**Background**

A distributor leases machines to restaurant chains and maintains them with its own technicians. It wants a serving robot with two open trays for food going out and a tub for used dishes coming back. Its customers' waiters spend much of a shift walking, and the aisles between chairs are too narrow for the carts now in use.

**Goals**

- Carry 5 kg on each tray and 10 kg in the tub, all within reach from both sides and from behind.
- Travel at 0.8 m/s. Stop from that speed within 0.4 m, laden, on a level dry floor.
- Turn about in a 600 mm aisle.
- Laden, climb a 5 degree ramp and cross a 10 mm door sill.
- Run 12 hours on a charge and recharge within 6 hours.
- See feet and chair legs across the whole front, and read the infrared markers on the sites' ceilings.
- Let a technician change the battery or a driven wheel on site in 30 minutes with hand tools.

**Constraints**

- 4,000 robots a year, at a works cost of at most 1,900 EUR.
- At most 430 mm wide, 520 mm long and 1,250 mm high; at most 38 kg empty.
- The existing docks touch two contacts, 98 and 126 mm above the floor, and give 29.4 V at 5 A.
- The buyer's software needs a 10.1 inch touch display of 1280 x 800.
- A touch of 20 N at the front halts the robot. A stop control on top works without any computer and survives a 200 N slap. Staff can push the stopped robot aside.
- Covers below 300 mm take 50 N from a shoe or chair leg.
- Spilt soup stays away from the electrics, and surfaces wipe clean.
- The maker assembles machines and has a general metal shop with cutting, forming, machining and finishing. It buys from moulders, foundries, forges, extruders, rubber and spring makers, joiners and electronics firms.

# The design

### What the aisle, the ramp and the sill ask

I allow 34 kg empty, so 54 kg laden, or 530 N. On 5 degrees gravity takes 46 N, and rolling at about 3% takes 16 N. That is 31 N at each of two driven wheels.

Crossing a sill, the robot can rock onto its driven wheels, so each must bear half the laden weight, 265 N. The head must take the 200 N slap.

### Choosing the layout

| Question | Chosen | Alternative | Why it loses |
|---|---|---|---|
| Driven axle | at mid-length, four casters round it | near the rear end | with the axle 75 mm from the rear, the front sweeps a circle of over 780 mm |
| Driven wheels | on sprung arms | fixed to the chassis | they hang 5.7 mm clear at a ramp's foot |
| Motors | hub motors, no gears | geared motors | harder to push aside by hand |
| Wheel | 140 mm | 170 mm | it would hit the floor of the lidar's slot |
| Tray support | two posts at the front | four corner posts | they stand in the way of hands and plates |
| Large covers | injection moulded | thermoformed | trimming and bonded-on bosses cost labour on every robot |

The cost aim settles the last row. If a mould costs 60,000 EUR and serves three years, it adds 5 EUR to each robot.

With the axle in the middle, the bumper's tip is the farthest point, 242 mm out. The robot turns in 484 mm.

### Keeping both tyres on the floor

Each wheel hangs on a die-cast arm that pivots 88 mm ahead of the axle. The spring stands 132 mm from the pivot and presses with 38 N (1.57 N/mm x 24 mm). That puts 57 N on the tyre, and the weight of wheel and arm brings it to about 80 N. Roughly half the empty weight stays on the casters.

The wheel can drop 12 mm and rise 6 mm. The ramp's foot takes 5.7 mm and leaves about 59 N on the tyre.

The pivot is only 40 mm above the floor. Each newton of braking therefore takes 40/88 = 0.45 N off the tyre, and driving forwards adds as much.

| Drive item | Needed | Given |
|---|---|---|
| Torque on the ramp | 31 N x 0.07 m = 2.2 N m | 4 rated, 12 peak |
| Speed at 0.8 m/s | 109 rpm | 110 rpm |
| Axle at its flats | 265 N x 33.5 mm / 237 mm³ = 37 MPa | C45 steel |

Two sealed 6002 bearings stand either side of the tyre's middle, so neither takes an overhung load. The motor's 7 mm lead leaves through the axle's 8.5 mm bore.

### A slot for the lidar cuts the robot in two

Chair legs and feet are seen best low down, so the lidar looks out of a slot between 166 and 207 mm. Posts at the edge would blind it. Four pillars therefore stand behind it and carry a 6.35 mm steel deck plate above the slot, and the spine stands on that plate. The view is over 200 degrees. Three depth cameras cover what lies above and below the scan.

### Trays open on three sides

Two 40 x 20 mm extruded posts carry the trays and the head. Each tray hides a bent steel frame with two arms. At the posts the arms are 20.5 mm deep, so 5 kg gives 49 N x 167 mm / 266 mm³ = 31 MPa. S355 leaves the rest for people who lean on a tray.

### A head that gets slapped

The stop button stands 89 mm behind the upright that carries it. A 200 N slap bends that upright with 17.8 N m. In 4.76 mm aluminium this gives 60 MPa beside the cable slot. In the 1.9 mm steel of the small brackets it would give about 380 MPa, and they would yield.

The display's glass lies on 0.5 mm foam tape, which takes up the panel's growth in the warmth. Two forked ribs lead a push on the screen into the head bracket.

### Soup above, computers below

The tub stands in a moulded well. The well's floor is a flush lid over the computer and motor driver. Its O-ring is squeezed 0.6 mm on a 4 mm cord. The deck's rim is sealed to the shells, and its screws lie under the lid.

### Touch and stop

A hollow rubber bumper presses on a contact strip that is wired to the motor driver, so it needs no computer. The stop button has two contacts. One makes the driver brake at 1 m/s². The other cuts the driver's supply after 1.5 s or more, and then the robot can be pushed.

The bumper gives about 12 mm, far less than the stopping distance, so the lidar slows the robot first. While anything stands in its field, its own output makes the motor driver hold 0.1 m/s, from which a stop takes 0.1²/2 = 0.005 m. This works without a computer; a halt would keep the robot from turning in an aisle. The field is as wide as the robot and reaches 0.7 m past the bumper. Slowing takes (0.8² - 0.1²)/2 = 0.315 m, a scan of 0.1 s another 0.08 m, and toes stand about 0.2 m ahead of the shin that the lidar sees: 0.595 m in all. That is on a level floor. Down a 5 degree ramp the same braking takes 54 + 46 - 16 = 84 N, and so a friction of 84 N / (160 N - 0.45 x 84 N) = 0.69, to be tested. Lidar and driver cost more for it. What lies wholly below or above the scan is left to the cameras and a computer.

Backwards, the driver is set to go no faster than 0.1 m/s at any time.

### Materials and processes

| Pieces | Material | Process | What it asks of the shape |
|---|---|---|---|
| Chassis, swing arms, hubs, hub covers | A380 | die casting, then machining | draft; stock only at seats |
| Shells, skirts, band, deck, liner, trays | ABS | injection moulding | 3 mm walls, 2.5 in the tray pans; bosses along the pull |
| Tub; port covers; tail lenses | PP; TPE; PC | injection moulding | draft |
| Bumper, tyres; tray mats | EPDM, natural rubber; silicone | compression moulding | simple parting |
| Posts, pillars | 6063-T6 | extruded, sawn, tapped | screw ports in the section |
| Small brackets | S235, 1.9 mm | laser, bend, zinc | one sheet for all, no tools |
| Tray frames | S355 | laser, bend, zinc | 3 mm bend radius |
| Head and beak brackets | 5052-H32 | laser, bend, tap | 6 mm bend radius |
| Belly plate, deck plate | S235 | laser | flat |
| Axles, pins, spring posts | steels | turning | round |

Battery, motors, bearings, casters, sensors, computers, display and switches are bought.

### Leads, assembly and service

Power runs up between the posts on the left and data on the right. Both pass through bushings in the head bracket.

Assembly starts with chassis, running gear and electronics. Waist band and spine follow, then head, shells, deck and trays. Battery, belly plate and skirts come next, and port covers, lid and tub last. Battery, motors, casters and skirts unscrew from below. Fuses lie behind the rear skirt.

### Check against the brief

| Target | Verdict |
|---|---|
| Size | met: about 389 of 430 mm over the port tabs, 466 of 520 long, about 1,110 of 1,250 high |
| Mass 38 kg | met on paper at 34 kg; to be weighed |
| 600 mm aisle | met: 484 mm |
| Payload and reach | reach met: open on three sides; payload met in the frame arms, even at the rear rim (49 N x 334 mm / 266 mm³ = 62 of 355 MPa), to be tested in the moulded trays and lid |
| 0.8 m/s | not shown: 110 rpm gives 0.81 m/s on new tyres, and 0.6 mm of wear takes the margin; the motors need a faster winding, to be worked out for the battery's lowest voltage and tested on a low battery |
| Stop in 0.4 m | met from a friction of 0.4: 0.8²/2 = 0.32 m |
| 5 degree ramp | met forwards from a friction of 0.42 at the foot; backwards it needs 0.7, to be tested |
| 10 mm sill | missed from a standstill: the front casters need about 250 N, and the tyres grip with 164 N at a friction of 0.7; at speed, to be tested, and so at the 0.1 m/s held while anything stands in the lidar's field; backwards missed, since the tyres grip with only 0.7 x 160 N / (1 + 0.7 x 0.45) = 85 N and 0.1 m/s brings just 0.27 J, so the robot must turn and cross forwards; 100 mm casters would need 154 N (0.75 x 205 N) with the ballast named below, which is too close to call, and they narrow the stance, so I ask the buyer whether sites may lay wedges |
| 12 hours | met with a new battery at an average of 35 W: 539 Wh / 35 W = 15 h; not shown for one worn to 80%, which gives 12.3 h: the 35 W has to be measured, and the battery enlarged for the brakes named below, and further if it is more |
| Recharge in 6 hours | 20.8 Ah / 5 A = 4.2 h with the electronics off, plus the tapering end; left on at up to 35 W they make it 5.7 h, so they must sleep on the dock; to be tested |
| View ahead, ceiling markers | chair legs met: over 200 degrees; feet below the scan and ceiling markers, left to the cameras, to be tested |
| Dock, display | met as drawn: contacts 98 and 126 mm up, fused at 7 A for the dock's 5 A; 10.1 inch, 1280 x 800; the rear bumper named below reopens the contacts' reach |
| 20 N touch | about 10 N expected on the bumper, to be tested, and so is the slowing before a touch, on the level and down a ramp; missed higher than 82 mm, where nothing senses a touch; contact strips must run up the front too, clear of the lidar's slot and the windows, and be tested with touches beside them |
| Stop control, pushing aside | met without a computer; brackets hold the slap at 60 of at least 130 MPa; the cover under the button and the force to push the robot to be tested |
| 50 N on low covers | weakest bracket at 180 of 235 MPa; covers to be tested |
| Spills | the tub's well is sealed, to be tested; missed at the liner's slots behind the trays, which are open: they need soft plugs that close round the tray frames and leads, and come out to reach the front panel's screws; the liner's 0.4 mm seams need a seal too; wiping clean: mats, lid and tub lift out, but the mats' ribs and the seams are to be tested |
| 30 minute service | to be tested |
| 1,900 EUR | not costed, so the parts must be priced before release; moulded covers, one bracket sheet and gearless motors serve it |

Three weak spots remain, and each must be cured:

- A steady push of about 14 N at the head ((333 N - 160 N) x 0.089 m / 1.11 m, at the line from front to rear caster) starts to tip the empty robot, since its sprung tyres take 160 N off the casters. These must stand farther out in a base nearer 430 x 520 mm, its corners rounded to turn within 600 mm, with ballast low down up to 38 kg; this costs turning room and grip, and the push it then bears has to be worked out and tested.
- There is no parking brake. With its supply cut on a ramp, the laden robot rolls down against a braking resistor, at an estimated 0.6 m/s. Its driven wheels need brakes that close without power, with a hand release for pushing; holding them open may take at most 10 W on average (539 Wh / 12 h - 35 W) with a new battery, and under 1 W with one worn to 80%, so the battery must grow.
- The rear has no bumper. It needs one with a contact strip, and the dock contacts move out with it. How they reach the dock and still leave the first touch to the bumper has to be worked out.

The model that follows has none of these changes yet, and release waits for them and for one answer:

- To be changed: stance, brakes, battery, motor winding, touch sensing front and rear, slot plugs, liner seals.
- To be answered by the buyer: wedges at the sills. Without them the casters must grow to 100 mm or more, and be tested on a sill.

design.py (build123d, millimetres) builds the pieces and their assembly, and ends with product, the parts list, where each made piece names the folder of its shop programs. Its other words: bodies: what moves as one, the first standing still; joins: how the copies of a body hold; joints: a tree, each at 0 in the pose drawn; stops: copies that meet at the end of a range; rolls: how it runs on the floor; springs: their two ends; cables: drawn only; order: each copy with the way it comes from, and how far; show: about six seconds of the product at work; along: threaded on before the wire is fixed; carries: the load of its use; yearly: how many are made in a year; spec: the ratings, loads, sizes and flows of such a product; drives: what moves each axis; tools: tool points with their payload. Part 1 of 4:

FILE: design.py
"""Restaurant serving robot: two hub motors, four casters, two trays and a dish tub. It faces -x."""

import math
from functools import cache

from build123d import *


# ---------------------------------------------------------------- skin
WALL = 3  # moulded covers
SEAM = 0.4  # gap between two covers
LAP, SKIRT_LAPS, COLLAR_LAPS = 3.5, [(28, 144)], [(209, 242), (306, 346)]  # half-laps behind the seam at mid-length: width; from z, to z
CORNER_R, ROOT_R, SEAT_R = 1.5, 0.8, 0.5  # inside corners of mouldings: between walls; at ribs and bosses; in laps and seats
DRAFT, SHUT_DRAFT = 1.2, 3.5  # on walls; where the mould's halves shut on each other
SLOPE, SHUT_SLOPE = math.tan(math.radians(DRAFT)), math.tan(math.radians(SHUT_DRAFT))
SPAN = 300  # cuts across the robot reach this far to each side

# The body from the waist to the tip of the beak: crown x, z; base x, z; half width; fullness; sections to the next row
HULL = [
    (-214, 190, 6, 190, 191, 2.1, 3),
    (-213, 330, 6, 330, 188, 2.4, 3),
    (-199, 470, 6, 470, 183, 2.8, 3),
    (-191, 620, 6, 620, 179, 3.2, 3),
    (-192, 760, 6, 750, 176, 3.55, 3),
    (-198, 880, 6, 845, 171, 3.75, 3),
    (-209, 965, 7, 890, 164, 3.75, 3),
    (-217, 1040, 10, 918, 160, 3.7, 4),
    (-168, 1088, 14, 938, 158, 3.7, 5),
    (-90, 1087, 20, 953, 156, 3.6, 9),
    (-20, 1084, 28, 965, 152, 3.15, 7),
    (40, 1082, 40, 976, 145, 2.6, 4),
    (95, 1080, 54, 984, 136, 2.2, 3),
    (122, 1069, 64, 987, 127, 2.05, 2),
    (133, 1045, 72, 985, 118, 2, 1),
]
CREST_H, CREST_X, CREST_RUN, CREST_HALF = 21, -46, 36, 160  # the hump behind the screen

# Seams as seen from the side: x, z
BAY_EDGE = [(150, 1065), (98, 1060), (61, 1054), (25, 1044), (-8, 1030), (-33, 1012), (-54, 985), (-65, 955), (-73, 890), (-75, 820), (-74, 760), (-70, 690),
            (-63, 620), (-56, 560), (-47, 500), (-37, 440), (-28, 400), (-17, 374), (2, 357), (26, 347), (60, 338), (120, 324), (220, 301)]
PANEL_EDGE = [(-240, 370), (-205, 377), (-183, 391), (-167, 420), (-160, 470), (-158, 560), (-157, 700), (-158, 800), (-159, 880), (-157, 930), (-151, 960),
              (-140, 985), (-123, 1010), (-103, 1034), (-84, 1058), (-62, 1087), (-30, 1130)]
PANEL_LEDGE, PANEL_LEDGE_DEPTH = [(-240, 364), (-203, 371), (-179, 387), (-163, 420), (-161, 470)], 1.2  # a step in the shell round the panel's lower end
HEAD_SEAM = [(-125, 1055), (-35, 965)]
SHELL_HEM = [(-240, 203), (0, 206)]
COLLAR_HEM = [(-10, 205), (5, 206), (20, 209), (33, 218), (46, 228), (64, 235), (90, 237), (150, 238), (230, 240)]
FRONT_SKIRT_EDGE = [(-250, 152), (0, 148)]
REAR_SKIRT_EDGE = [(0, 148), (24, 151), (41, 167), (55, 191), (70, 204), (100, 208), (135, 202), (160, 187), (185, 180), (240, 177)]

# Base covers: z, length from the axle, half width, fullness
FRONT_SKIRT = [(15, 225, 190, 2.05), (110, 220, 192, 2.05), (220, 211, 191, 2.05)]
REAR_SKIRT = [(15, 216, 190, 2.05), (110, 218, 192, 2.05), (220, 211, 191, 2.05)]
COLLAR = [(190, 208, 191, 2.1), (280, 201, 189, 2.15), (370, 194, 187, 2.3)]
BUMPER = [(26, 237, 193, 2.05), (56, 242, 194, 2.05), (82, 224, 193, 2.05)]
SKIRT_Z, BUMPER_END_X = 25, -3
BUMPER_HOLLOW, BUMPER_HOLLOW_END_X, BUMPER_RIB = (31, 71), -130, 3  # from z, to z; a rib behind the crease bears on the strip
STRIP_Z, STRIP_H, STRIP_T, STRIP_PLAY, STRIP_END_X = BUMPER[1][0], 16, 1, 0.3, -15  # contact strip in the bumper
STRIP_LEAD_Z, STRIP_LEAD_HOLE = 51, 12  # the hole passes the strip's plug
SKIRT_TABS, SKIRT_TAB_W = [(185, 52), (100, 144)], 24

# Waist band: angle from the rear; height and inset of the top of its slope; inset of the wall above it
BAND = [(0, 234, 9, 12), (10, 234, 9, 12), (20, 234, 9, 12), (29, 233, 8, 11), (36, 230, 8, 11), (42, 226, 8, 11), (48, 220, 9, 12), (55, 217, 10, 13), (62, 217, 11, 14),
        (68, 216, 12, 15), (72, 213, 12, 15), (75, 206, 13, 16), (78, 193, 14, 17), (81, 180, 14, 17), (84, 172, 14, 17), (88, 169, 14, 17), (94, 169, 14, 17),
        (103, 169, 14, 17), (115, 169, 14, 17), (130, 169, 14, 17), (147, 169, 14, 17), (164, 169, 14, 17), (180, 169, 14, 17)]
BAND_LIP, BAND_TOP, BAND_BLEND = 5, 236.5, 1.2
BAND_RIBS, BAND_RIB_FOOT = [(178, 25), (86, 137), (15, 170), (-70, 150), (-150, 87)], 8  # inner ends; how far they reach down behind the skirts
SLOT_FLOOR, SLOT_ROOF = 166, 207
SLOT_WALL = [(-121, 78), (60, 192)]  # back wall of the lidar slot, in plan
LENS = [(141, 207), (125, 214), (98, 209), (72, 203), (58, 197), (74, 190), (100, 189), (122, 195)]  # tail light: y, z
POD_HALF, POD_BACK, POD_TILT, POD_FACE = 56, -192, 30, (-218, 151)  # camera pod below the slot
CONTACT_Z, CONTACT_HALF, CONTACT_T, CONTACT_BACK, CONTACT_NOSE = (98, 126), 50, 7.94, 202, 224
CONTACT_THREAD, TERMINAL_Y = (6, 8), 32  # tapped and drilled depth; the lead's own screw
PORT_Z, PORT_L, PORT_H, PORT_R, PORT_FLOOR = 274, 106, 60, 23, 172
PORT_TAB, PORT_NOTCH_Z, PORT_COVER_RISE = (32, 12, 4), 19.4, 2
PORT_SCREW_X, PORT_CORNER_R = 28, 1
APRON_WINDOW, APRON_WINDOW_Z, APRON_WINDOW_X = (112, 74), 268, -203
CHIN = [(-230, 959), (-181, 910), (-203, 845)]  # recess under the screen
CHIN_WINDOW = (-193, 922)
CHIN_EYE_D, LENS_PITCH = 12, 20  # behind that window
PANE_T = 1.5

SCREEN_AT, SCREEN_TILT = (-133, 0, 1035), 45
GLASS, GLASS_T = (134, 97, 3.45, 4), 1.4  # half width, half height, fullness above and below
TAPE_T, TAPE_INSET, TAPE_R = 0.5, 0.5, 2  # foam tape under the glass takes up what the panel grows in the warmth
GLASS_BED = GLASS_T + TAPE_T
ACTIVE, ACTIVE_UP = (217, 136), -1.5
LCD, LCD_BOND, LCD_ROOM = (229, 143, 4.5), 0.3, 1.2  # 10.1 inch module
STOP_AT = (10, -61, 1071)
CEILING_X, CEILING_Z, CEILING_EYE_D = 48, 1084, 25
PANEL_HOLE, PANEL_NUT = 16.2, (16, 19, 3)  # 16 mm panel devices, IEC 60947-5-1

# Liner: centre x, z; edge x, z, y; how far round its oval the edge lies
LINER = [
    (-139, 470, -52, 470, 168, 0.87, 3),
    (-139, 620, -52, 620, 168, 0.87, 4),
    (-139, 780, -52, 780, 168, 0.87, 2),
    (-137, 840, -60, 840, 167, 0.86, 2),
    (-127, 890, -66, 895, 164, 0.82, 3),
    (-100, 928, -64, 950, 159, 0.77, 3),
    (-57, 956, -48, 990, 155, 0.72, 3),
    (-19, 982, -24, 1017, 148, 0.7, 2),
    (19, 1005, 8, 1036, 135, 0.7, 2),
    (66, 1024, 50, 1050, 108, 0.7, 3),
    (105, 1040, 86, 1057, 76, 0.7, 3),
    (121, 1052, 104, 1064, 62, 0.7, 2),
    (131, 1072, 118, 1082, 58, 0.7, 2),
    (140, 1110, 128, 1118, 58, 0.7, 1),
]
LINER_SEAM_Z = 494  # behind the lower tray
BAND_END_Z = 880  # where the liner's flat edge band runs out
LINER_TAB = (-97, 82)
SHELL_RIBS_Z, SHELL_RIB_H = (470, 510, 620, 740, 860), 4  # they back the edges of liner and deck
BEAK_EYE, BEAK_EYE_Z = (42, 9), 960  # on the centre line

# Tub well: z, centre x, front length, rear length, half width, fullness
WELL = [(265, 38, 135, 135, 135, 2), (301, 38, 144, 144, 144, 2), (340, 38, 154, 154, 154, 2), (410, 50, 181, 165, 177, 2.15), (500, 70, 208, 170, 193, 2.33),
        (560, 80, 222, 175, 203, 2.42)]
WELL_FLOOR_R, WELL_COVE, WELL_CORNER_R = 134.5, 30, 2.2  # a cove leads from the floor into the wall
WELL_SCREW, WELL_FOOT_D = (54, 94), 16.5
LID_R, LID_DEPTH, LID_PLAY, LID_RIB_PITCH, HATCH_R = 127.4, 8, 0.3, 32, 120  # the well's floor is a lid over the electrics' hatch
LID_RING, LID_SQUEEZE = (248, 4), 0.6  # its O-ring: bore, cord
LID_LEAD, LID_LEAD_ANGLE = 2, 20  # lead-in for that ring on the lid's spigot and at the mouth of its bed, ISO 3601-2
DECK_SPRUE_X, DECK_SPRUE_HOLE_D = 100, 6.5  # under the lid
TUB_X, TUB_FLOOR_R, TUB_RIM_R, TUB_H, TUB_WALL, TUB_CORNER, TUB_TURN = 38, 132, 167, 143, 2.5, 20, 38
HANDLE_W, HANDLE_H, HANDLE_FRAME = 130, 30, (3, 3)  # the frame round the hand hole: wall, height

TRAY_Z = (528, 774)  # top of the mats
TRAY = (75, 212, 130, 191.5)  # widest at x; front length, rear length, half width
TRAY_FULL, MAT_RIBS = (2.45, 2.2), 16
MAT_T, TRAY_T, TRAY_DEPTH, PAN_WALL = 1.5, 3, 28, 2.5
TRAY_SCREWS, TRAY_STANDOFF, TRAY_LIP, TRAY_GATE_X = [(-60, 80), (70, 60)], (7.1, 4, 10), 1.2, 92
TRAY_WINDOW_X, TRAY_WINDOW = -62, (44, 70)

# ---------------------------------------------------------------- frame and running gear
SHEET, BEND_R = 1.9, 2
HEAD_T, HEAD_BEND_R, FRAME_BEND_R = 4.76, 6, 3  # the aluminium brackets under the stop button; the S355 tray frames
CLINCH = {3: (4.2, 6.3, 1.5), 4: (5.4, 7.9, 2)}  # self-clinching nuts: hole, body, height
CLEAR = {3: 3.4, 4: 4.5, 5: 5.5, 6: 6.6}  # clearance holes, ISO 273
BOSS_D, PILOT_D = 7.5, 2.8  # for 3.5 mm tapping screws
SEAT_T, WASHER_WELL = 2.5, 11  # plastic under a screw's head; the well for a screw with a washer

CHASSIS_Z, CHASSIS_T, CHASSIS_RIM, CHASSIS_RIB_X, CHASSIS_RIB_T = 70, 4, 12, 83, 2.8
CHASSIS, CHASSIS_X = (216, 186), -2.5  # the rim lies about 1 behind the skirts, and takes a knock on the bumper
CHASSIS_TOP = CHASSIS_Z + CHASSIS_T
TAB_Z = CHASSIS_Z - CHASSIS_RIM - 1 - SEAT_T  # the skirts' tabs pass under the rim, and are screwed from below
CAST_DRAFT, CAST_STOCK = 2, 0.5
WHEEL_NOTCH = [(30, 66), (75, 117)]  # half length, from y
BELLY, BELLY_Z, BELLY_T, BELLY_SCREW, BELLY_POST_X, POWDER = (206, 181), 30, 4.76, (89, 21), 160, 0.06
BELLY_CHAMFER = 0.5
UNDER_THREAD = (11, 13)  # M4 from below: tapped and drilled depth
BUMPER_LEAD_X = -198

WHEEL_D, TYRE_W, TRACK, TREAD_GROOVES = 140, 40, 300, 40
AXLE_Z = WHEEL_D / 2
AXLE_D, AXLE_SEAT_D, AXLE_FLATS, AXLE_BORE, AXLE_SLOT_DEPTH = 15, 18, 12, 8.5, 7.5
AXLE_PLAY, AXLE_PRESS = 0.01, 0.03  # the ground journals slide in the bearings (g6), whose outer rings turn; the stator is pressed on
MOTOR_LEAD, MOTOR_CORES = 7, 5  # 3 x 1 + 7 x 0.14 mm2, with and without the sheath
MOTOR_SHEATH_END, MOTOR_LEAD_TURN = -26, (-0.5, -7.5)  # where the cores leave the sheath, and turn up into the stator
AXLE_ENDS, AXLE_FLAT_END, AXLE_SLOT, AXLE_BORE_END = (-59, 16.5), -33.3, (-10.5, 12, 6), -8  # along the wheel's axis, outward from the middle of the tyre
BEARING, BEARING_RING_D, BEARING_Z = (15, 32, 9), 20.4, (-26, 8)  # 6002
BEARING_SEAT, END_PLAY = BEARING[1] - 0.02, 0.2  # N7; the cover's screws don't preload the balls
HUB_R, HUB_BORE_R, HUB_FLANGE_R, HUB_FACE, HUB_BORE_END, HUB_COVER_T = 57, 53, 64, -26, 12, 3
HUB_SCREWS, HUB_SCREW_R, SPIGOT_L, SPIGOT_PLAY = 6, 59.5, 3, 0.05
STATOR_R, STATOR_TEETH, MAGNETS = 47, 27, 30

PIVOT_X, PIVOT_Z = -88, 40  # low, so that a newton of braking takes only 0.45 N off the tyre
PIN_D, PIN_PLAY = 8, 0.06  # ground bar, 5/16 inch
ARM_Y, ARM_W, ARM_TOP, ARM_END, ARM_EYE_R, ARM_WALL = 100, 33, 95, 57, 9.5, 4
ARM_SOLE = AXLE_Z - AXLE_FLATS / 2 + 0.2  # the clamp bears on the axle, not on the arm
ARM_SWING = (-8, 4)  # the wheel drops 12.5 and rises 6
LUG_GAP, LUG_T, LUG_L, LUG_FOOT, ARM_SLOT_X = 35.2, 5.2, 21, 31, -108
LUG_WEB, LUG_WEB_X, LUG_WEB_FOOT = (30, 44.6, 10), -98, 54  # round the slot's end, it ties the outer lug to the inner
LUG_RIB_FOOT = 50  # the rib from the inner lug to the battery's shaft
CLIP_GROOVE, CLIP_AT, PIN_L = (6, 0.8), 23.4, 54  # DIN 6799
CLAMP, CLAMP_SCREW, CLAMP_THREAD = (44, 31.75, 9.53), (16, 7), 10
SPRING_X, SPRING_Z, SPRING_L, SPRING_FREE, SPRING_D, SPRING_WIRE, SPRING_COILS = 44, 71, 40, 64, 23, 1.8, 7  # 80 N on each tyre; half the empty weight stays on the casters
STOP_RING, SPRING_POST_D, SPRING_POST_SLOT, SPRING_CAP = (18, 9.5, 4), (10, 17), (17.5, 11), (25, 5.3, 1.5)
SHELF = (40, 50)  # the sunk floor that a spring post stands on

CASTER_AT, CASTER_BOSS_H = [(-146, 77), (114, 102)], 5  # as far out as they can swivel inside the skirts
CASTER_D = 50  # wheel diameter
CASTER_W = 18  # tread width
CASTER_H = 70  # total height, floor to plate top
CASTER_PL = 54  # plate length
CASTER_PW = 54  # plate width
CASTER_PT = 2  # plate thickness
CASTER_HX = 40  # bolt holes apart, along the plate's length
CASTER_HY = 40  # bolt holes apart, along its width
CASTER_HOLE = 6.5  # bolt hole
CASTER_OFF = 18  # axle behind the swivel axis
CASTER_HUB = 21  # hub length, between the fork's legs
CASTER_AXLE = 6  # riveted axle
CASTER_T = 2  # fork sheet thickness
CASTER_RACE = 36  # diameter of the swivel bearing
CASTER_RH = 8  # height of the swivel bearing

PILLAR_AT, PILLAR_HOLES_Z = (99, 50), (117, 147, 177)
PLATE_Z, PLATE_T, PLATE_FRONT, PLATE_REAR = 216, 6.35, (208, 184, 2.12), (190, 167)
PLATE_TOP = PLATE_Z + PLATE_T
PLATE_HATCH, PLATE_WINDOW_AT, PLATE_WINDOW = (168, 156, 6), (50, 116), (44, 32, 10)
POST, POST_X, POST_Y, POST_TOP, SCREW_PORT_PITCH, SCREW_PORT_DEPTH = (40, 20), -145, 107, 945, 28, 20
POST_BACK, POST_FRONT, POST_THREAD_DEPTH = POST_X + POST[0] / 2, POST_X - POST[0] / 2, 13
CROSSBAR_Z, CROSSBAR_H = (545, 680, 825), 30
EAR_X, EAR_Y, PANEL_BOSS = -126, 146, (72, -17)  # the front panel's screws lie in line with the trays
PANEL_FORK, PANEL_FORK_T, PANEL_FORK_H, PANEL_FORK_GRIP = (-164, 88), 2, 28, 6  # two forked ribs of the panel sit in notches of the head bracket
APRON_X, APRON_BOSS, APRON_FOOT = -178, (72, 250), (-165, 25)
COLLAR_BOSSES, COLLAR_BOSS_Z, COLLAR_FOOT = [(176, 48), (142, 106)], 252, 13
PORT_FOOT = (22, 156)
BAND_BOSSES, ROOF_BOSSES = [(-52, 108), (0, 140), *BAND_RIBS[:2]], [(-142, 62), (-48, 166)]
FRAME_SCREW_Z, FRAME_END_X, FRAME_DEPTH = (-24, -58, -70), 84, 25
HEAD_Z, CHIN_SCREW, DISH_SCREW, CAMERA_BRACKET_W = POST_TOP + HEAD_T, (-166, 25), (35, 988), 84
RISER_X, RISER_TOP, RISER_SCREW = -79, 1046, (25, 1024)  # the head bracket's upright: rear face, top, screws y and z
RISER_SLOT_Z = 990
BEAK_Z, BEAK_BOSSES = 1056, [(-12, 35), (78, 20)]

# ---------------------------------------------------------------- electrics
BATTERY, PAD, PAD_T, STRAP_W, STRAP_SCREW_X = (160, 118, 86), (156, 114, 6), 3, 30, 97
FOAM, FOAM_T, FOAM_SQUEEZE = (150, 26, 3), 6, 2
BATTERY_Z = BELLY_Z + PAD_T
STRAP_Z = BATTERY_Z + BATTERY[2] + FOAM_T - FOAM_SQUEEZE
CARRIER_Z, CARRIER_W = 136, 156
COMPUTER, COMPUTER_X, COMPUTER_SCREW = (80, 124, 32), -41, (12, 69)
DRIVER, DRIVER_X, DRIVER_SCREW = (76, 124, 30), 43, (28, 69)
COMPUTER_PLUGS = {"lidar": (-28, -20), "pod": (-28, -6), "apron": (-4, 8), "spine": (-4, 28), "left speaker": (-4, -46), "right speaker": (-4, 46),
                  "imu": (-4, -8), "supply": (26, 0), "can": (26, -26), "status": (26, 22), "battery": (26, 46)}
DRIVER_PLUGS = {"left": (-24, -48), "right": (-24, 48), "can": (-26, -26), "supply": (22, 44), "halt": (22, -24), "bumper": (-26, 15), "lidar": (-8, 16)}
TABLET, TABLET_X, TABLET_SCREW = (66, 110, 10), -125, (24, 61)  # the Android board behind the screen
TABLET_PLUGS = {"supply": (-22, -44), "spine": (-22, 44), "screen": (13, 0), "chin": (-20, 0), "ceiling": (22, 20), "beak": (22, -14),
                "upper tray": (-6, 44), "lower tray": (10, 44), "upper light": (-6, -44), "lower light": (10, -44)}
PLUG, FLAT_PLUG, POWER_PLUG, MOTOR_PLUG, PLUG_WAY = (10, 8, 6), (10, 8, 4), (16, 8, 6), (22, 10, 6), (14, 12, 1.5)
HEAVY_PLUGS, POLE_PITCH, POWER_WIRE = {"left": MOTOR_PLUG, "right": MOTOR_PLUG, "supply": POWER_PLUG}, 7.2, 4.5  # XT60; 4 mm2
LIDAR_X, LIDAR_Z, LIDAR_D, LIDAR_H, LIDAR_SCREW = -155, 148, 46, 52, (18, 31)
DEPTH_CAMERA, DISH_CAMERA, CEILING_CAMERA, IMU = (60, 17, 12), (48, 14, 10), (30, 30, 12), (28, 28, 10)
IMU_X, STOP_COUPLING, STOP_COUPLING_AT = -104, (12, 16, 14), (-52, 1008)
EAR_T, EAR_OUT = 3.4, 4  # mounting ears of the small units: thickness, hole beyond the body
CAMERA_DEPTH = 19  # from a window to the camera's bracket
TRAY_CAMERA_X, TRAY_LIGHT_X, BEAK_CAMERA_AT, BEAK_CAMERA_TILT = -74, -52, (-61, 975), -123
SPEAKER_AT, SPEAKER_D, SPEAKER_PITCH = (-82, 134), 40, 48
BOARD_T, POWER_BOARD, POWER_HOLE, POWER_STANDOFF = 1.6, (160, 96), 4.3, 10
POWER_PLUGS = {"battery": (-24, -41), "drive": (30, -41), "dock": (73, -10), "button": (-66, 41), "left light": (-38, 41), "halt": (-24, 41), "stop": (-12, 41),
               "computer": (0, 41), "head": (10, 41), "status": (22, 41), "right light": (38, 41), "charge": (66, 41)}
FUSE_AT, FUSE_PEG = (-22, -27), 2.4  # the main fuse's holder, and the hole for its peg
LIGHT_BOARD, LIGHT_HOLE, LIGHT_PITCH, LIGHT_STANDOFF, STANDOFF_D = (60, 18), 3.2, 50, 6, 4.2
TAIL_LIGHT_AT, TAIL_LIGHT_TURN, TAIL_FOOT = (150, 86, 201), 36, (14, 12)
GROMMET, BUSHING, BUSHING_Y = (25, 19, 31), (24, 20, 27), 80  # hole, bore, flange
SADDLE, SADDLE_Y = (21, 32, 6), 45
TERMINAL_RING, TERMINAL_T, TERMINAL_L, BARREL_D, BARREL_L, SLEEVE_AT, SLEEVE_D = (5.7, 3.2), 0.75, 15, 3.3, 4.8, 5, 4.3  # M3 ring terminal

MIN, MAX = (Align.CENTER, Align.CENTER, Align.MIN), (Align.CENTER, Align.CENTER, Align.MAX)
SIDES = (-1, 1)


# ================================================================ shapes that several pieces share
def both(points):
    """Each point in plan, left and right."""
    return [(x, s * y) for x, y in points for s in SIDES]


def corners(x, y):
    return both([(-x, y), (x, y)])


def facing(at, way, x_dir=None):
    """A plane through a point, with its normal along way."""
    return Plane(at, x_dir=x_dir or ((1, 0, 0) if abs(way[0]) < 1e-9 else (0, 1, 0)), z_dir=way)


def down(x, y, z):
    return facing((x, y, z), (0, 0, -1))


def up(x, y, z):
    return facing((x, y, z), (0, 0, 1))


def looking(x, z, tilt):
    """A plane on the centre line that looks forward and tilt degrees up; its y points up."""
    return Plane((x, 0, z), x_dir=(0, -1, 0), z_dir=(-math.cos(math.radians(tilt)), 0, math.sin(math.radians(tilt))))


SCREEN = looking(SCREEN_AT[0], SCREEN_AT[2], SCREEN_TILT)
POD = looking(*POD_FACE, POD_TILT)
CHIN_ROOF = looking(*CHIN_WINDOW, -45)
APRON = looking(APRON_WINDOW_X, APRON_WINDOW_Z, 0)


def ease(t):
    t = min(max(t, 0), 1)
    return t * t * (3 - 2 * t)


def between(rows, s):
    """The row at station s (2.5 is halfway from the third row to the fourth), on curves that never overshoot."""
    k = min(max(int(s), 0), len(rows) - 2)
    step = lambda i: math.dist(rows[i][:2], rows[i + 1][:2])
    rate = lambda i: [(b - a) / step(i) for a, b in zip(rows[i], rows[i + 1])]
    slope = lambda i: [2 * p * q / (p + q) if p * q > 0 else 0 for p, q in zip(rate(max(i - 1, 0)), rate(min(i, len(rows) - 2)))]
    t, h = s - k, step(k)
    return [(1 + 2 * t) * (1 - t) ** 2 * a + t * (1 - t) ** 2 * h * p + t * t * (3 - 2 * t) * b + t * t * (t - 1) * h * q
            for a, b, p, q in zip(rows[k], rows[k + 1], slope(k), slope(k + 1))]


def stations(rows):
    return [k + i / row[-1] for k, row in enumerate(rows) for i in range(row[-1])]


def oval(angle, n):
    """A point of the unit oval of fullness n: 2 is a circle, 3 is full."""
    c, s = math.cos(math.radians(angle)), math.sin(math.radians(angle))
    k = (abs(c) ** n + abs(s) ** n) ** (-1 / n)
    return c * k, s * k


def sunk(surface, s, t, inset):
    """The point that lies inset under a surface."""
    along, over = surface(s + 0.02, t) - surface(s - 0.02, t), surface(s, t + 0.02) - surface(s, t - 0.02)
    return surface(s, t) + along.cross(over).normalized() * inset


def hull_point(s, angle):
    crown_x, crown_z, base_x, base_z, half, n, _ = between(HULL, s)
    side, rise = oval(angle, n)
    x, z = base_x + (crown_x - base_x) * rise, base_z + (crown_z - base_z) * rise
    y = (half - WALL * rise) * side
    run = CREST_RUN * (1 + 4 * (y / CREST_HALF) ** 6)
    return Vector(x, y, z + CREST_H * max(1 - (y / CREST_HALF) ** 8, 0) ** 2 * ease(1 - (x - CREST_X) / run) * ease((z - 970) / 90))


@cache
def hull(inset=0):
    """The body that front shell, front panel and beak cover are cut from."""
    sections, all_stations = [], stations(HULL)
    for s in all_stations:
        at = lambda a: sunk(hull_point, s, a, inset)
        if s in (all_stations[0], all_stations[-1]):  # the end sections stay flat
            foot = hull_point(s, 0)
            normal = (hull_point(s, 90) - foot).cross(Vector(0, 1, 0)).normalized()
            at = lambda a: (p := sunk(hull_point, s, a, inset)) - normal * (p - foot).dot(normal)
        arches = []
        for start, end in ((0, 56), (56, 124), (124, 180)):  # right flank, crown, left flank
            step = (end - start) / 7
            ways = [(at(a + 0.05) - at(a - 0.05)) * step * 10 for a in (start, end)]
            arches.append(Edge.make_spline([at(start + i * step) for i in range(8)], ways, parameters=list(range(8)), scale=False))
        sections.append(Wire([*arches, Edge.make_line(at(180), at(0))]))
    return Solid.make_loft(sections)


def half_drum(rows, way, inset=0, ruled=False):
    """The front (way -1) or rear (way 1) half of the base; it leans in from the seam, for draft."""
    sections = []
    for z, length, half, n in rows:
        points = [Vector(way * ((length - inset + 4) * rise - 4), (half - inset - WALL * rise) * side, z) for side, rise in (oval(a, n) for a in range(0, 181, 10))]
        ends = [Vector(way * length, -WALL, 0) * math.radians(10), Vector(-way * length, -WALL, 0) * math.radians(10)]
        arch = Edge.make_spline(points, ends, parameters=list(range(len(points))), scale=False)
        sections.append(Wire([arch, Edge.make_line(points[-1], points[0])]))
    return Solid.make_loft(sections, ruled)


def egg(z, centre, front, rear, half, n_front, n_rear):
    """A level closed outline with another length and fullness in front than behind."""
    points = []
    for a in range(0, 360, 10):
        u, v = oval(a, n_front if 90 < a < 270 else n_rear)
        points.append(Vector(centre + u * (front if u < 0 else rear), v * half, z))
    return Wire([Edge.make_spline(points, periodic=True, parameters=list(range(len(points) + 1)))])


def across(curve, rest, shift=0, parts=1):
    """A side profile run right across the robot: a smooth curve, moved shift to its left, closed by the corners in rest."""
    edge = Edge.make_spline([Vector(x, -SPAN, z) for x, z in curve])
    count = 1 if len(curve) == 2 else 4 * len(curve) // parts
    edges = []
    for part in range(parts):
        spots = [(part + i / count) / parts for i in range(count + 1)]
        points = [edge @ t + (edge % t).cross(Vector(0, 1, 0)) * shift for t in spots]
        edges.append(Edge.make_spline(points, [edge % spots[0], edge % spots[-1]]) if count > 1 else Edge.make_line(*points))
    way = [edges[-1] @ 1, *(Vector(x, -SPAN, z) for x, z in rest), edges[0] @ 0]
    return Solid.extrude(Face(Wire([*edges, *(Edge.make_line(a, b) for a, b in zip(way, way[1:]))])), (0, 2 * SPAN, 0))


def slab(points):
    """A side profile of straight lines, run right across the robot."""
    return across(points[:2], points[2:])


def peg(plane, d, length, draft=0.5):
    """A round boss or core pin: d across on the plane, growing by the draft along its normal."""
    return Solid.make_cone(d / 2, d / 2 + length * math.tan(math.radians(draft)), length, plane) if draft else Solid.make_cylinder(d / 2, length, plane)


def pad(plane, width, height, radius, length, draft=2):
    """A rounded rectangle on the plane, growing by the draft along its normal."""
    grow = max(length * math.tan(math.radians(draft)), 0)
    with BuildPart() as part:
        with BuildSketch(Plane(plane.offset(length).origin, plane.x_dir, -plane.z_dir) if grow else plane):
            RectangleRounded(width + 2 * grow, height + 2 * grow, radius + grow)
        extrude(amount=length, taper=abs(draft))
    return part.part


def washer_well(seat, depth, draft):
    """The well for a screw with a washer; its floor is flat as far as the washer reaches."""
    pin = peg(seat, WASHER_WELL, depth, draft)
    return pin.fillet(SEAT_R, pin.edges().filter_by(GeomType.CIRCLE).sort_by(SortBy.RADIUS)[:1])


def reach(body, plane):
    """How far it is from a plane's origin, along its normal, to the surface of a body."""
    hits = [(p - plane.origin).dot(plane.z_dir) for p, _ in body.find_intersection_points(Axis(plane.origin, plane.z_dir))]
    return min(d for d in hits if d > 0)


def inside_corners(part, where=lambda middle: True, least=50):
    """The edges at which a piece's faces turn inward by more than least degrees; where chooses among them by their middles."""
    met, sharp = {}, ShapeList()
    for face in part.faces():
        for edge in face.edges():
            if edge in met and where(edge @ 0.5):
                sides = [(face.normal_at(edge @ t), met[edge].normal_at(edge @ t), edge % t) for t in (0.3, 0.7)]
                if any(here.get_angle(there) > least and here.cross(there).dot(run) < 0 for here, there, run in sides):
                    sharp.append(edge)
            met[edge] = face
    return sharp


def bosses(room, seats):
    """Screw bosses from their seats to the wall of a room."""
    return [peg(seat, BOSS_D, reach(room, seat) + 12) for seat in seats]


def pilots(room, seats):
    """Their holes, cored down to the wall."""
    return [peg(seat.offset(-1), PILOT_D + 0.1, reach(room, seat), -0.5) for seat in seats]


def forked_tabs(screws, way, z, width=SKIRT_TAB_W):
    """Tabs that lie on the height z, left and right, and reach from their screws to a cover's wall"""
    with BuildPart() as tabs:
        for x, y in both(screws):
            for run in (-7, 60):
                with BuildSketch(Plane.YZ.offset(way * (x + run))):
                    with Locations((y, z + SEAT_T / 2)):
                        Rectangle(width + 2 * SLOPE * run, SEAT_T + 0.9 * SLOPE * run)
            loft(ruled=True)
            with BuildSketch(Plane.XY.offset(z - 1)):
                with Locations((way * (x - 10), y)):
                    SlotCenterToCenter(20, CLEAR[4])
            extrude(amount=2 * SEAT_T, mode=Mode.SUBTRACT)
    return tabs.part


@cache
def bay(shift=0):
    """The open side of the robot."""
    return across(BAY_EDGE, [(SPAN, BAY_EDGE[-1][1] - 5), (SPAN, BAY_EDGE[0][1] + 5)], -shift)


@cache
def panel_field(shift=0):
    """Where the black front panel is."""
    return across(PANEL_EDGE, [(-SPAN, 1200), (-SPAN, PANEL_EDGE[0][1] - 5)], -shift, 6)


def head_field(shift=0):
    """What lies above the seam across the head."""
    return across(HEAD_SEAM, [(SPAN, 900), (SPAN, 1200), (HEAD_SEAM[0][0], 1200)], -shift)


def over_front_skirt(shift=0):
    return across(FRONT_SKIRT_EDGE, [(0, SPAN), (FRONT_SKIRT_EDGE[0][0], SPAN)], -shift)


def over_rear_skirt(shift=0):
    return across(REAR_SKIRT_EDGE, [(SPAN, 170), (SPAN, SPAN), (-50, SPAN), (-50, 146)], -shift)


def under_shell():
    return slab([*SHELL_HEM, (0, 0), (SHELL_HEM[0][0], 0)])


def under_collar(shift=0):
    return across(COLLAR_HEM, [(SPAN, 242), (SPAN, 100), (COLLAR_HEM[0][0], 100)], shift)


def beyond(x, way):
    """All that lies behind (way 1) or ahead of (way -1) x."""
    return slab([(x, -100), (x, 1300), (way * 2 * SPAN, 1300), (way * 2 * SPAN, -100)])


def level(z, way):
    """All that lies above (way 1) or below (way -1) z."""
    return slab([(-SPAN, z), (SPAN, z), (SPAN, z + way * 1300), (-SPAN, z + way * 1300)])


def laps(stretches, front_room, play=0):
    """The tongues of a rear cover or, with play, their rebates in the front one. front_room(inset) is the body of that cover"""
    x = -LAP - play
    with BuildPart() as tongues:
        add([slab([(x, low - play + 0.1), (1, low - play), (1, high + play), (x, high + play - 0.1)]) for low, high in stretches])
        add(front_room((WALL + SEAM / 2 - play) / 2), mode=Mode.INTERSECT)
    return tongues.part


def at_lap(point):
    return abs(point.X) < 2 * LAP


def front_drum(inset=0):
    return half_drum(FRONT_SKIRT, -1, inset)


def port_plane(side):
    return facing((0, side * PORT_FLOOR, PORT_Z), (0, side, 0), (-side, 0, 0))


def port_notch(shift=0):
    """The opening for the side ports, half in the front shell and half in the collar."""
    x, z = PORT_L / 2 - 3 + shift, PORT_H / 2 - 3 + shift
    with BuildPart() as notch:
        with BuildSketch(Plane.XZ.shift_origin((0, 0, PORT_Z))) as outline:
            Polygon((-x, 0.5 - z), (0, -z - 0.5), (x, 0.5 - z), (x, z - 0.5), (0, z + 0.5), (-x, z - 0.5), align=None)
            fillet([v for v in outline.vertices() if abs(v.X) > 1], PORT_R - 4)
        extrude(amount=SPAN, both=True)
    return notch.part


def liner_point(s, t):
    mid_x, mid_z, edge_x, edge_z, half, k, _ = between(LINER, s)
    bow = lambda u: 1 - (1 - abs(u) ** TRAY_FULL[0]) ** (1 / TRAY_FULL[0])
    f = bow(k * t) / bow(k)
    return Vector(mid_x + (edge_x - mid_x) * f, half * t, mid_z + (edge_z - mid_z) * f)


@cache
def scoop(inset=0):
    """All that lies behind the liner's hollow face."""
    spots = [0.2, 0.4, 0.56, 0.7, 0.82, 0.91, 0.98, 1.03, 1.07]
    sections = []
    for s in stations(LINER):
        points = [sunk(liner_point, s, t, inset) for t in [-t for t in spots[::-1]] + [0] + spots]
        sections.append(Wire([Edge.make_spline(points, parameters=list(range(len(points))))]))
    return Solid.extrude(Shell.make_loft(sections).faces()[0], (2 * SPAN, 0, 0))


@cache
def rim_bay(inset=0):
    """The open side as far up as the liner has a flat edge band; the band stands 1 proud of the shells."""
    edge = [p for p in BAY_EDGE if p[1] < BAND_END_Z + 20]
    return across(edge, [(SPAN, edge[-1][1] - 5 - inset), (SPAN, edge[0][1] + 20 + inset)], 1 - inset)


@cache
def well(inset=0):
    with BuildPart() as body:
        add(peg(up(TUB_X, 0, WELL[0][0] - inset), 2 * (WELL_FLOOR_R + inset * math.tan(math.radians(WELL_COVE))), SPAN, WELL_COVE))
        fillet(body.edges().group_by(Axis.Z)[0], WELL_CORNER_R + inset)
        add(Solid.make_loft([egg(z - inset * (z == WELL[0][0]), x, front + inset, rear + inset, half + inset, n, n) for z, x, front, rear, half, n in WELL]), mode=Mode.INTERSECT)
    return body.part


def band_ring(which, inset, back=0, on=0):
    """A line round the waist band: 0 below it, 1 its lip, 2 the top of its slope, 3 above it; back and on move it toward the line before and the next."""
    hem = Edge.make_spline([Vector(x, 0, z) for x, z in REAR_SKIRT_EDGE])
    hem = [hem @ (i / 400) for i in range(401)]
    points = []
    for angle, slope_z, slope_in, wall_in in BAND:
        u, v = oval(angle, REAR_SKIRT[0][3])
        lip = BAND_LIP + (min(hem, key=lambda p: abs(p.X - u * 214)).Z if u > 0 else FRONT_SKIRT_EDGE[1][1] - 3 * u)
        _, length, half, _ = between(REAR_SKIRT, 1 + (lip - REAR_SKIRT[1][0]) / (REAR_SKIRT[2][0] - REAR_SKIRT[1][0]))
        section = [Vector(u * (length - more - inset), round(v, 9) * (half - 0.5 - 2 * u * u - more - inset), z)
                   for z, more in ((130 - inset, -(lip - 130) * SLOPE), (lip - inset, 0), (slope_z - inset, slope_in), (255 + inset, wall_in))]
        points.append(sum(((section[which + k] - section[which]).normalized() * far for k, far in ((-1, back), (1, on)) if far), section[which]))
    halves = []
    for side in SIDES:
        way = Vector(0, side * math.radians(half), 0)
        halves.append(Edge.make_spline([Vector(x, side * y, z) for x, y, z in points], [way, -way], parameters=[row[0] for row in BAND], scale=False))
    return Wire(halves)


@cache
def band_body(inset=0):
    return Solid.make_loft([band_ring(k, inset) for k in range(4)], ruled=True)


@cache
def band_skin(inset=0):
    """The same with its two creases rounded."""
    bottom, top = band_ring(0, inset), band_ring(3, inset)
    lip, slope = ([band_ring(k, inset, back * BAND_BLEND, on * BAND_BLEND) for back, on in ((1, 0), (0.25, 0.25), (0, 1))] for k in (1, 2))
    strips = [Shell.make_loft(rings, ruled=len(rings) == 2) for rings in ([bottom, lip[0]], lip, [lip[2], slope[0]], slope, [slope[2], top])]
    return Solid(Shell([Face(bottom), Face(top), *(face for strip in strips for face in strip.faces())]))


def lidar_slot(grow=0):
    """The room of the lidar slot: a level floor and a wedge of wall behind it, which leans back for draft."""
    (x0, y0), (x1, y1) = SLOT_WALL
    with BuildPart() as slot:
        with BuildSketch(Plane.XY.offset(SLOT_FLOOR - grow)) as plan:
            Polygon((-SPAN, -SPAN), (x1, -SPAN), (x1, -y1), (x0, -y0), (x0, y0), (x1, y1), (x1, SPAN), (-SPAN, SPAN), align=None)
            fillet([v for v in plan.vertices() if abs(v.X - x0) < 1], 15)
            if grow:
                offset(amount=grow, kind=Kind.INTERSECTION)
        extrude(amount=100, dir=(2 * SLOPE, 0, 1))
        fillet([e for e in slot.edges().group_by(Axis.Z)[0] if abs(e.center().Y) < y1 and e.center().X > 2 * x0], CORNER_R + grow)
    return slot.part


def lens_window(side, grow=0):
    """The leaf-shaped opening of a tail light, drawn out to the rear."""
    mid_y, mid_z = (sum(v) / len(LENS) for v in zip(*LENS))
    sections = []
    for x, more in ((120, grow - 1), (SPAN, grow + 2)):
        points = [Vector(x, side * (y + more * (y - mid_y) / 42), z + more * (z - mid_z) / 10) for y, z in LENS]
        sections.append(Wire([Edge.make_spline(points, periodic=True, parameters=list(range(len(points) + 1)))]))
    return Solid.make_loft(sections, ruled=True)


def pod_body(inset=0):
    """The camera pod on the front skirt: a tilted face, a level top and a receding chin."""
    face = POD.offset(-inset)
    top, nose = face.from_local_coords((0, 17 - 0.6 * inset)), face.from_local_coords((0, -18 + 0.6 * inset))
    back, half = POD_BACK + inset, POD_HALF - inset
    with BuildPart() as pod:
        add(slab([(top.X, top.Z), (nose.X, nose.Z), (-214 + inset, 112 + inset), (back, 111 + inset), (back, top.Z + 0.5)]))
        with BuildSketch(Plane.XY.offset(100)):
            Polygon((-240, 8 - half), (back, -half), (back, half), (-240, half - 8), align=None)
        extrude(amount=100, mode=Mode.INTERSECT)
    return pod.part


def chin_recess(grow=0):
    (x0, z0), (x1, z1), (x2, z2) = CHIN
    with BuildPart() as recess:
        for x, more in ((x1 + 10, grow), (x0 - 10, grow + 8)):
            with BuildSketch(Plane.YZ.offset(x)):
                Polygon((-54 - more, z2 - 10), (54 + more, z2 - 10), (36 + more, z0 + 10), (-36 - more, z0 + 10), align=None)
        loft(ruled=True)
        add(slab([(x0, z0 + 1.41 * grow), (x1 + 1.16 * grow, z1 + 0.25 * grow), (x2 + 1.07 * grow, z2), (x0, z2)]), mode=Mode.INTERSECT)
        fillet([e for e in recess.edges() if e.bounding_box().max.X > x1 - 1], CORNER_R + grow)
    return recess.part


def glass_outline(plane, grow=0):
    half, high, above, below = GLASS
    points = [plane.from_local_coords((u * (half + grow), v * (high + grow))) for u, v in (oval(a, above if a < 180 else below) for a in range(0, 360, 10))]
    return Wire([Edge.make_spline(points, periodic=True, parameters=list(range(len(points) + 1)))])


def tray_outline(z, inset=0):
    x, front, rear, half = TRAY
    return egg(z, x, front - inset, rear - inset, half - inset, *TRAY_FULL)


@cache
def pan_body(inset=0):
    """The underside of a tray: a thin rim, and a belly toward the root. z = 0 is the top of the mat."""
    top = -MAT_T - TRAY_T
    belly = egg(inset - TRAY_DEPTH, -40, 90 - inset, 110, 122 - inset / 3, 3.1, 2.4)
    return Solid.make_loft([tray_outline(top + inset, inset * 0.6), tray_outline(top - 4 + inset, 2 + inset * 0.9), belly], ruled=True)


# ================================================================ skin
def apron_recess():
    """The bed of the front window, and the hole that the camera looks through."""
    wide, high = APRON_WINDOW
    with BuildPart() as recess:
        add([pad(APRON, wide + 2 * SEAT_R, high + 2 * SEAT_R, 12 + SEAT_R, 20), pad(APRON.offset(-2 * WALL), wide - 16, high - 16, 6, 3 * WALL, SHUT_DRAFT)])
    return recess.part


def panel_ledge():
    with BuildPart() as ledge:
        add(across(PANEL_LEDGE, [(-SPAN, PANEL_LEDGE[-1][1] + 5), (-SPAN, PANEL_LEDGE[0][1] - 5)]))
        add(hull(PANEL_LEDGE_DEPTH), mode=Mode.SUBTRACT)
    return ledge.part


def shell_ribs():
    """Level ribs inside the flanks, which end just ahead of the edges of liner and deck"""
    ribs = []
    for z in SHELL_RIBS_Z:
        x = POST_X + reach(rim_bay(WALL + SEAM), facing((POST_X, 0, z), (1, 0, 0)))
        y = reach(hull(WALL), facing((x, 0, z), (0, 1, 0)))
        ribs += [pad(facing((x, s * y, z), (-1, 0, 0)), 2 * SHELL_RIB_H, 1.2, 0.3, 55, 0.55) for s in SIDES]
    return ribs


def make_front_shell():
    seats = [facing((EAR_X, s * EAR_Y, z), (-1, 0, 0)) for z in CROSSBAR_Z for s in SIDES]
    seats += [facing((APRON_X, s * APRON_BOSS[0], APRON_BOSS[1]), (-1, 0, 0)) for s in SIDES]
    wide, high = APRON_WINDOW
    with BuildPart() as shell:
        add(hull())
        for cut in (bay(), head_field(SEAM / 2), beyond(-SEAM / 2, 1), under_shell(), panel_field(SEAM), panel_ledge(), laps(COLLAR_LAPS, hull, SEAM)):
            add(cut, mode=Mode.SUBTRACT)
        with BuildPart(mode=Mode.SUBTRACT):  # the room inside, less the bosses and ribs
            add(hull(WALL))
            add([*bosses(hull(WALL), seats), *shell_ribs(), pad(APRON.offset(-WALL), wide + 2 * WALL, high + 2 * WALL, 12 + WALL, 20)], mode=Mode.SUBTRACT)
        fillet(inside_corners(shell.part, lambda p: abs(p.Y) < wide / 2 + 2 * WALL and p.Z < PANEL_LEDGE[0][1]), CORNER_R)
        fillet(inside_corners(shell.part, lambda p: not at_lap(p)), ROOT_R)
        add([port_notch(), apron_recess()], mode=Mode.SUBTRACT)
        fillet(inside_corners(shell.part), SEAT_R)
        add(pilots(hull(WALL), seats), mode=Mode.SUBTRACT)
    return shell.part


def screen_front(inset=0):
    return Solid.make_box(2 * SPAN, 2 * SPAN, SPAN, Plane(SCREEN.from_local_coords((-SPAN, -SPAN, -inset)), SCREEN.x_dir, SCREEN.z_dir))


def chin_eye(y):
    return facing((CHIN_WINDOW[0] + 13, y, CHIN_WINDOW[1] + 1), (-1, 0, 0))


SCREEN_HOLE_RISE = WALL + 1 - GLASS_BED
SCREEN_HOLE, SCREEN_HOLE_UP = (LCD[0] + 2 * LCD_ROOM, LCD[1] + SCREEN_HOLE_RISE + 2 * LCD_ROOM), ACTIVE_UP - SCREEN_HOLE_RISE / 2


def screen_hole():
    """The hole for the display, drawn straight forward; its lower edge lies lower by what it rises through the wall"""
    centre = SCREEN.from_local_coords((0, SCREEN_HOLE_UP, -GLASS_BED))
    with BuildPart() as hole:
        for run in (-12, 12):
            with BuildSketch(Plane(centre + (run, 0, 0), SCREEN.x_dir, SCREEN.z_dir)):
                Rectangle(*(side - 2 * SLOPE * run for side in SCREEN_HOLE))
        loft(ruled=True)
    return hole.part


def panel_openings():
    """The bed of the glass, the hole behind it and the outer eyes of the camera under the screen."""
    return [Solid.make_loft([glass_outline(SCREEN.offset(-GLASS_BED)), glass_outline(SCREEN.offset(1), 3.1)], ruled=True), screen_hole(),
            *(peg(chin_eye(s * LENS_PITCH), CHIN_EYE_D, 30, 1) for s in SIDES)]


def panel_forks():
    """They lead a push on the screen into the head bracket"""
    (x, y), z = PANEL_FORK, HEAD_Z - HEAD_T / 2
    with BuildPart() as forks:
        add([pad(facing((x + PANEL_FORK_GRIP, s * y, z), (-1, 0, 0)), PANEL_FORK_T, PANEL_FORK_H, 0.5, 60, 0.55) for s in SIDES])
        add(pad(facing((x, 0, z), (1, 0, 0)), SPAN, HEAD_T, 0.5, 2 * PANEL_FORK_GRIP, 6), mode=Mode.SUBTRACT)
    return forks.part


@cache
def panel_moulding():
    seats = [facing((POST_FRONT - SHEET, s * PANEL_BOSS[0], z + PANEL_BOSS[1]), (-1, 0, 0)) for z in TRAY_Z for s in SIDES]
    with BuildPart() as panel:
        add(hull())
        add(panel_field(), mode=Mode.INTERSECT)
        add([screen_front(), chin_recess()], mode=Mode.SUBTRACT)
        with BuildPart(mode=Mode.SUBTRACT):  # the room inside, less the bosses
            add(hull(WALL))
            add([screen_front(WALL + 1), chin_recess(WALL), panel_forks(), *bosses(hull(WALL), seats)], mode=Mode.SUBTRACT)
        fillet(inside_corners(panel.part).filter_by(lambda e: e.length > 2 * PANEL_FORK_H), CORNER_R)
        fillet(inside_corners(panel.part, lambda p: p.X < PANEL_FORK[0] - 1), ROOT_R)
        for cut in (*panel_openings(), pilots(hull(WALL), seats)):
            add(cut, mode=Mode.SUBTRACT)
    return panel.part


def make_front_panel():
    with BuildPart() as panel:
        add(panel_moulding())
        add(peg(chin_eye(0), CHIN_EYE_D, 30, 0), mode=Mode.SUBTRACT)
    return panel.part


STOP_SEAT, CEILING = facing(STOP_AT, (0, 0, 1)), facing((CEILING_X, 0, CEILING_Z), (0, 0, 1))


def ceiling_land():
    return pad(CEILING.offset(-6), 68, 50, 16, 6, -15)


def beak_openings():
    """The beds of the stop button and the ceiling window, and the button's hole."""
    return [peg(STOP_SEAT, 33, 20, 3), pad(CEILING.offset(-PANE_T), 50.4, 36.4, 10, 3), peg(STOP_SEAT.offset(-WALL - 1), PANEL_HOLE, 6)]


def beak_moulding():
    seats = [facing((x, y, BEAK_Z), (0, 0, 1)) for x, y in both(BEAK_BOSSES)]
    with BuildPart() as cover:
        add(hull())
        add(head_field(-SEAM / 2), mode=Mode.INTERSECT)
        for cut in (bay(), panel_field(SEAM)):
            add(cut, mode=Mode.SUBTRACT)
        add(ceiling_land())
        with BuildPart(mode=Mode.SUBTRACT):  # the room inside, less the bosses
            add(hull(WALL))
            add([peg(STOP_SEAT.offset(-WALL), 39, 20, 3), *bosses(hull(WALL), seats)], mode=Mode.SUBTRACT)
            add(pad(CEILING.offset(-10), 50, 42, 12, 6, -10))
        for cut in (*beak_openings(), pilots(hull(WALL), seats)):
            add(cut, mode=Mode.SUBTRACT)
    return cover.part


def make_beak_cover():
    with BuildPart() as cover:
        add(beak_moulding())
        add(peg(CEILING.offset(-6), CEILING_EYE_D, 6, 0), mode=Mode.SUBTRACT)  # under the window
    return cover.part

def make_rear_collar():
    seats = [facing((x, y, COLLAR_BOSS_Z), (1, 0, 0)) for x, y in both(COLLAR_BOSSES)]
    room = half_drum(COLLAR, 1, WALL)
    with BuildPart() as collar:
        add(half_drum(COLLAR, 1))
        for cut in (beyond(SEAM / 2, -1), bay(), under_collar(), port_notch()):
            add(cut, mode=Mode.SUBTRACT)
        add(laps(COLLAR_LAPS, hull))
        with BuildPart(mode=Mode.SUBTRACT):  # the room inside, less the bosses
            add(room)
            add(bosses(room, seats), mode=Mode.SUBTRACT)
        add(pilots(room, seats), mode=Mode.SUBTRACT)
    return collar.part


LINER_SCREW_Z = [z - 12 for z in TRAY_Z]  # behind the trays
LINER_SEATS = [facing((POST_BACK, s * POST_Y, z), (1, 0, 0)) for z in LINER_SCREW_Z for s in SIDES]
WELL_SCREWS = [(TUB_X + x, y) for x, y in corners(*WELL_SCREW)]
LID_SEAT = up(TUB_X, 0, WELL[0][0] - LID_DEPTH)


def liner_wells():
    return [washer_well(seat.offset(SEAT_T), 80, 0.6) for seat in LINER_SEATS]


def liner_openings():
    """The eye of the dish camera under the beak; behind the trays, slots for their frames"""
    top = -MAT_T - TRAY_T
    with BuildPart() as slots:
        for z in TRAY_Z:
            add(pad(facing((-150, 0, z + (top - FRAME_DEPTH) / 2), (1, 0, 0)), 2 * POST_Y - POST[1] + 0.6, FRAME_DEPTH + top + 0.8, 0.3, 40, 0.6))
        add(pad(facing((-150, SPRUE_HOLE.origin.Y, TRAY_Z[1] - FRAME_DEPTH), (1, 0, 0)), 16, 14, 3, 40, -0.6), mode=Mode.SUBTRACT)  # a tongue for the sprue
    return [*slots.solids(), pad(facing((RISER_X, 0, BEAK_EYE_Z), (1, 0, 0)), *BEAK_EYE, 3, 60, 0.6)]


def liner_moulding():
    with BuildPart() as liner:
        add(hull(WALL + SEAM))
        add(level(LINER_SEAM_Z + SEAM, -1), mode=Mode.SUBTRACT)
        add(scoop(), mode=Mode.SUBTRACT)
        add(rim_bay(), mode=Mode.SUBTRACT)
        with BuildPart(mode=Mode.INTERSECT) as wall:  # one wall behind the face, the screw wells and two tabs
            add(scoop(WALL))
            add(rim_bay(WALL))
            add(level(LINER_SEAM_Z - 10, -1), mode=Mode.SUBTRACT)
            fillet(inside_corners(wall.part, lambda p: p.X < 0 and p.Z < BAND_END_Z), CORNER_R)
            add([*(peg(seat, WASHER_WELL + 4.8, 18, 1) for seat in LINER_SEATS), forked_tabs([LINER_TAB], 1, HEAD_Z, 16)])
        fillet(inside_corners(liner.part, lambda p: p.X < 0 and abs(p.Y) < POST_Y + WASHER_WELL), ROOT_R)
        add(liner_wells() + liner_openings(), mode=Mode.SUBTRACT)
        add([peg(seat.offset(-1), CLEAR[4], 5) for seat in LINER_SEATS], mode=Mode.SUBTRACT)
    return liner.part


SPRUE_HOLE, SPRUE_HOLE_D = facing((-152, 42, TRAY_Z[1] - FRAME_DEPTH + 1), (1, 0, 0)), 5.5  # behind the upper tray


def make_spine_liner():
    with BuildPart() as liner:
        add(liner_moulding())
        add(peg(SPRUE_HOLE, SPRUE_HOLE_D, 20, 0), mode=Mode.SUBTRACT)
    return liner.part


def inside_shells(gap=0):
    """The room inside front shell and collar, up to the liner; the gap to the collar is the wider one."""
    with BuildPart() as body:
        add(hull(WALL + gap))
        add(beyond(0, 1), mode=Mode.SUBTRACT)
        with BuildPart():
            add(half_drum(COLLAR, 1, WALL + 1.75 * gap))
            add(beyond(0, -1), mode=Mode.SUBTRACT)
        add(level(LINER_SEAM_Z, 1), mode=Mode.SUBTRACT)
    return body.part


def hatch():
    """Computer, servo driver and their plugs are reached and lifted out through here"""
    with BuildPart() as opening:
        add(peg(LID_SEAT.offset(-WALL - 1), 2 * HATCH_R, WALL + 2, SHUT_DRAFT))
        add(pad(up(0, 0, LID_SEAT.origin.Z - WALL - 1), *PLATE_HATCH, WALL + 2, SHUT_DRAFT), mode=Mode.INTERSECT)
    return opening.part


def deck_hollows(inset=0):
    """The tub's well; the lid's bed with its lead-in, the hatch and the screw wells"""
    bore = 2 * (LID_R + LID_PLAY + inset)
    return [well(inset), peg(LID_SEAT, bore, LID_DEPTH, 0.6), peg(LID_SEAT.offset(LID_DEPTH - LID_LEAD), bore, LID_LEAD, LID_LEAD_ANGLE), hatch(),
            *(washer_well(up(x, y, PLATE_TOP + SEAT_T), 36, 3) for x, y in WELL_SCREWS)]


def deck_moulding():
    feet, bed = [up(x, y, PLATE_TOP) for x, y in WELL_SCREWS], LID_SEAT.origin.Z
    with BuildPart() as deck:
        add(inside_shells(SEAM))
        for cut in (rim_bay(), *deck_hollows()):
            add(cut, mode=Mode.SUBTRACT)
        with BuildPart(mode=Mode.INTERSECT):  # one wall under the rim, round the well and round the lid's bed, and four hollow feet under the lid
            add(rim_bay(WALL))
            add(well(WALL))
            add(peg(LID_SEAT.offset(-WALL), 2 * (LID_R + WALL), LID_DEPTH + 1, 1))
            add([peg(foot, WELL_FOOT_D, bed - PLATE_TOP - 1, 3) for foot in feet])
        rings = lambda z: deck.edges().filter_by(lambda e: e.is_closed and abs((e @ 0).Z - z) < 0.2).sort_by(SortBy.LENGTH)
        fillet(rings(bed - WALL)[-1], WELL_CORNER_R + WALL)
        fillet([rings(bed)[-1], rings(bed + LID_DEPTH - WALL)[0]], WELL_CORNER_R)
        fillet([rings(bed + LID_DEPTH - z)[0] for z in (0, LID_LEAD)], SEAT_R)
        fillet(inside_corners(deck.part, lambda p: not at_lap(p)), CORNER_R)
        add([peg(foot.offset(-1), CLEAR[4], 5) for foot in feet], mode=Mode.SUBTRACT)
    return deck.part


def make_deck():
    with BuildPart() as deck:
        add(deck_moulding())
        add(peg(down(DECK_SPRUE_X, 0, LID_SEAT.origin.Z), DECK_SPRUE_HOLE_D, WALL, 0), mode=Mode.SUBTRACT)
    return deck.part


def make_deck_seal():
    with BuildPart() as seal:  # it fills the gap between the deck's rim and the shells
        add(inside_shells())
        add(rim_bay(WALL), mode=Mode.INTERSECT)
        for cut in (rim_bay(1), inside_shells(SEAM)):
            add(cut, mode=Mode.SUBTRACT)
    return seal.part


def make_well_lid():
    """Flush and without a hole, so that the well wipes clean; a suction cup lifts it"""
    spigot, under = 2 * (LID_R + LID_PLAY - LID_RING[1] + LID_SQUEEZE), LID_DEPTH - WALL
    with BuildPart() as lid:
        add(peg(Plane.XY.offset(under), 2 * LID_R, WALL, -1))
        with BuildSketch(Plane.XZ) as section:  # the ring slides on over a rounded lead-in
            r = spigot / 2
            Polygon((0, 0), (r - LID_LEAD * math.tan(math.radians(LID_LEAD_ANGLE)), 0), (r, LID_LEAD), (r + (under - LID_LEAD) * SLOPE / 2, under), (0, under), align=None)
            fillet([v for v in section.vertices() if v.X > 1 and v.Y < under - 1], SEAT_R)
        revolve(axis=Axis.Z)
        with BuildPart(mode=Mode.SUBTRACT):  # hollow below, between crossed ribs
            add(peg(Plane.XY, spigot - 4, under, -1))
            for at in ((k + 0.5) * LID_RIB_PITCH for k in range(-3, 3)):
                add([pad(up(at, 0, 0), 1.5, SPAN, 0.5, under, 1), pad(up(0, at, 0), SPAN, 1.5, 0.5, under, 1)], mode=Mode.SUBTRACT)
        add(peg(up(0, 0, LID_DEPTH - 0.5), 12, 1, 30), mode=Mode.SUBTRACT)  # clears the tub's gate mark
    return lid.part


def under_skirt(way):
    return slab([(-way * 20, SKIRT_Z + 0.2), (way * SPAN, SKIRT_Z - 3), (way * SPAN, -50), (-way * 20, -50)])


def at_tab(point):
    return abs(point.Z - TAB_Z) < 2 * SEAT_T and not at_lap(point)


def pod_eye():
    return pad(looking(POD_FACE[0] + 12, POD_FACE[1] - 1, 0), 58, 16, 3, 30, 1)
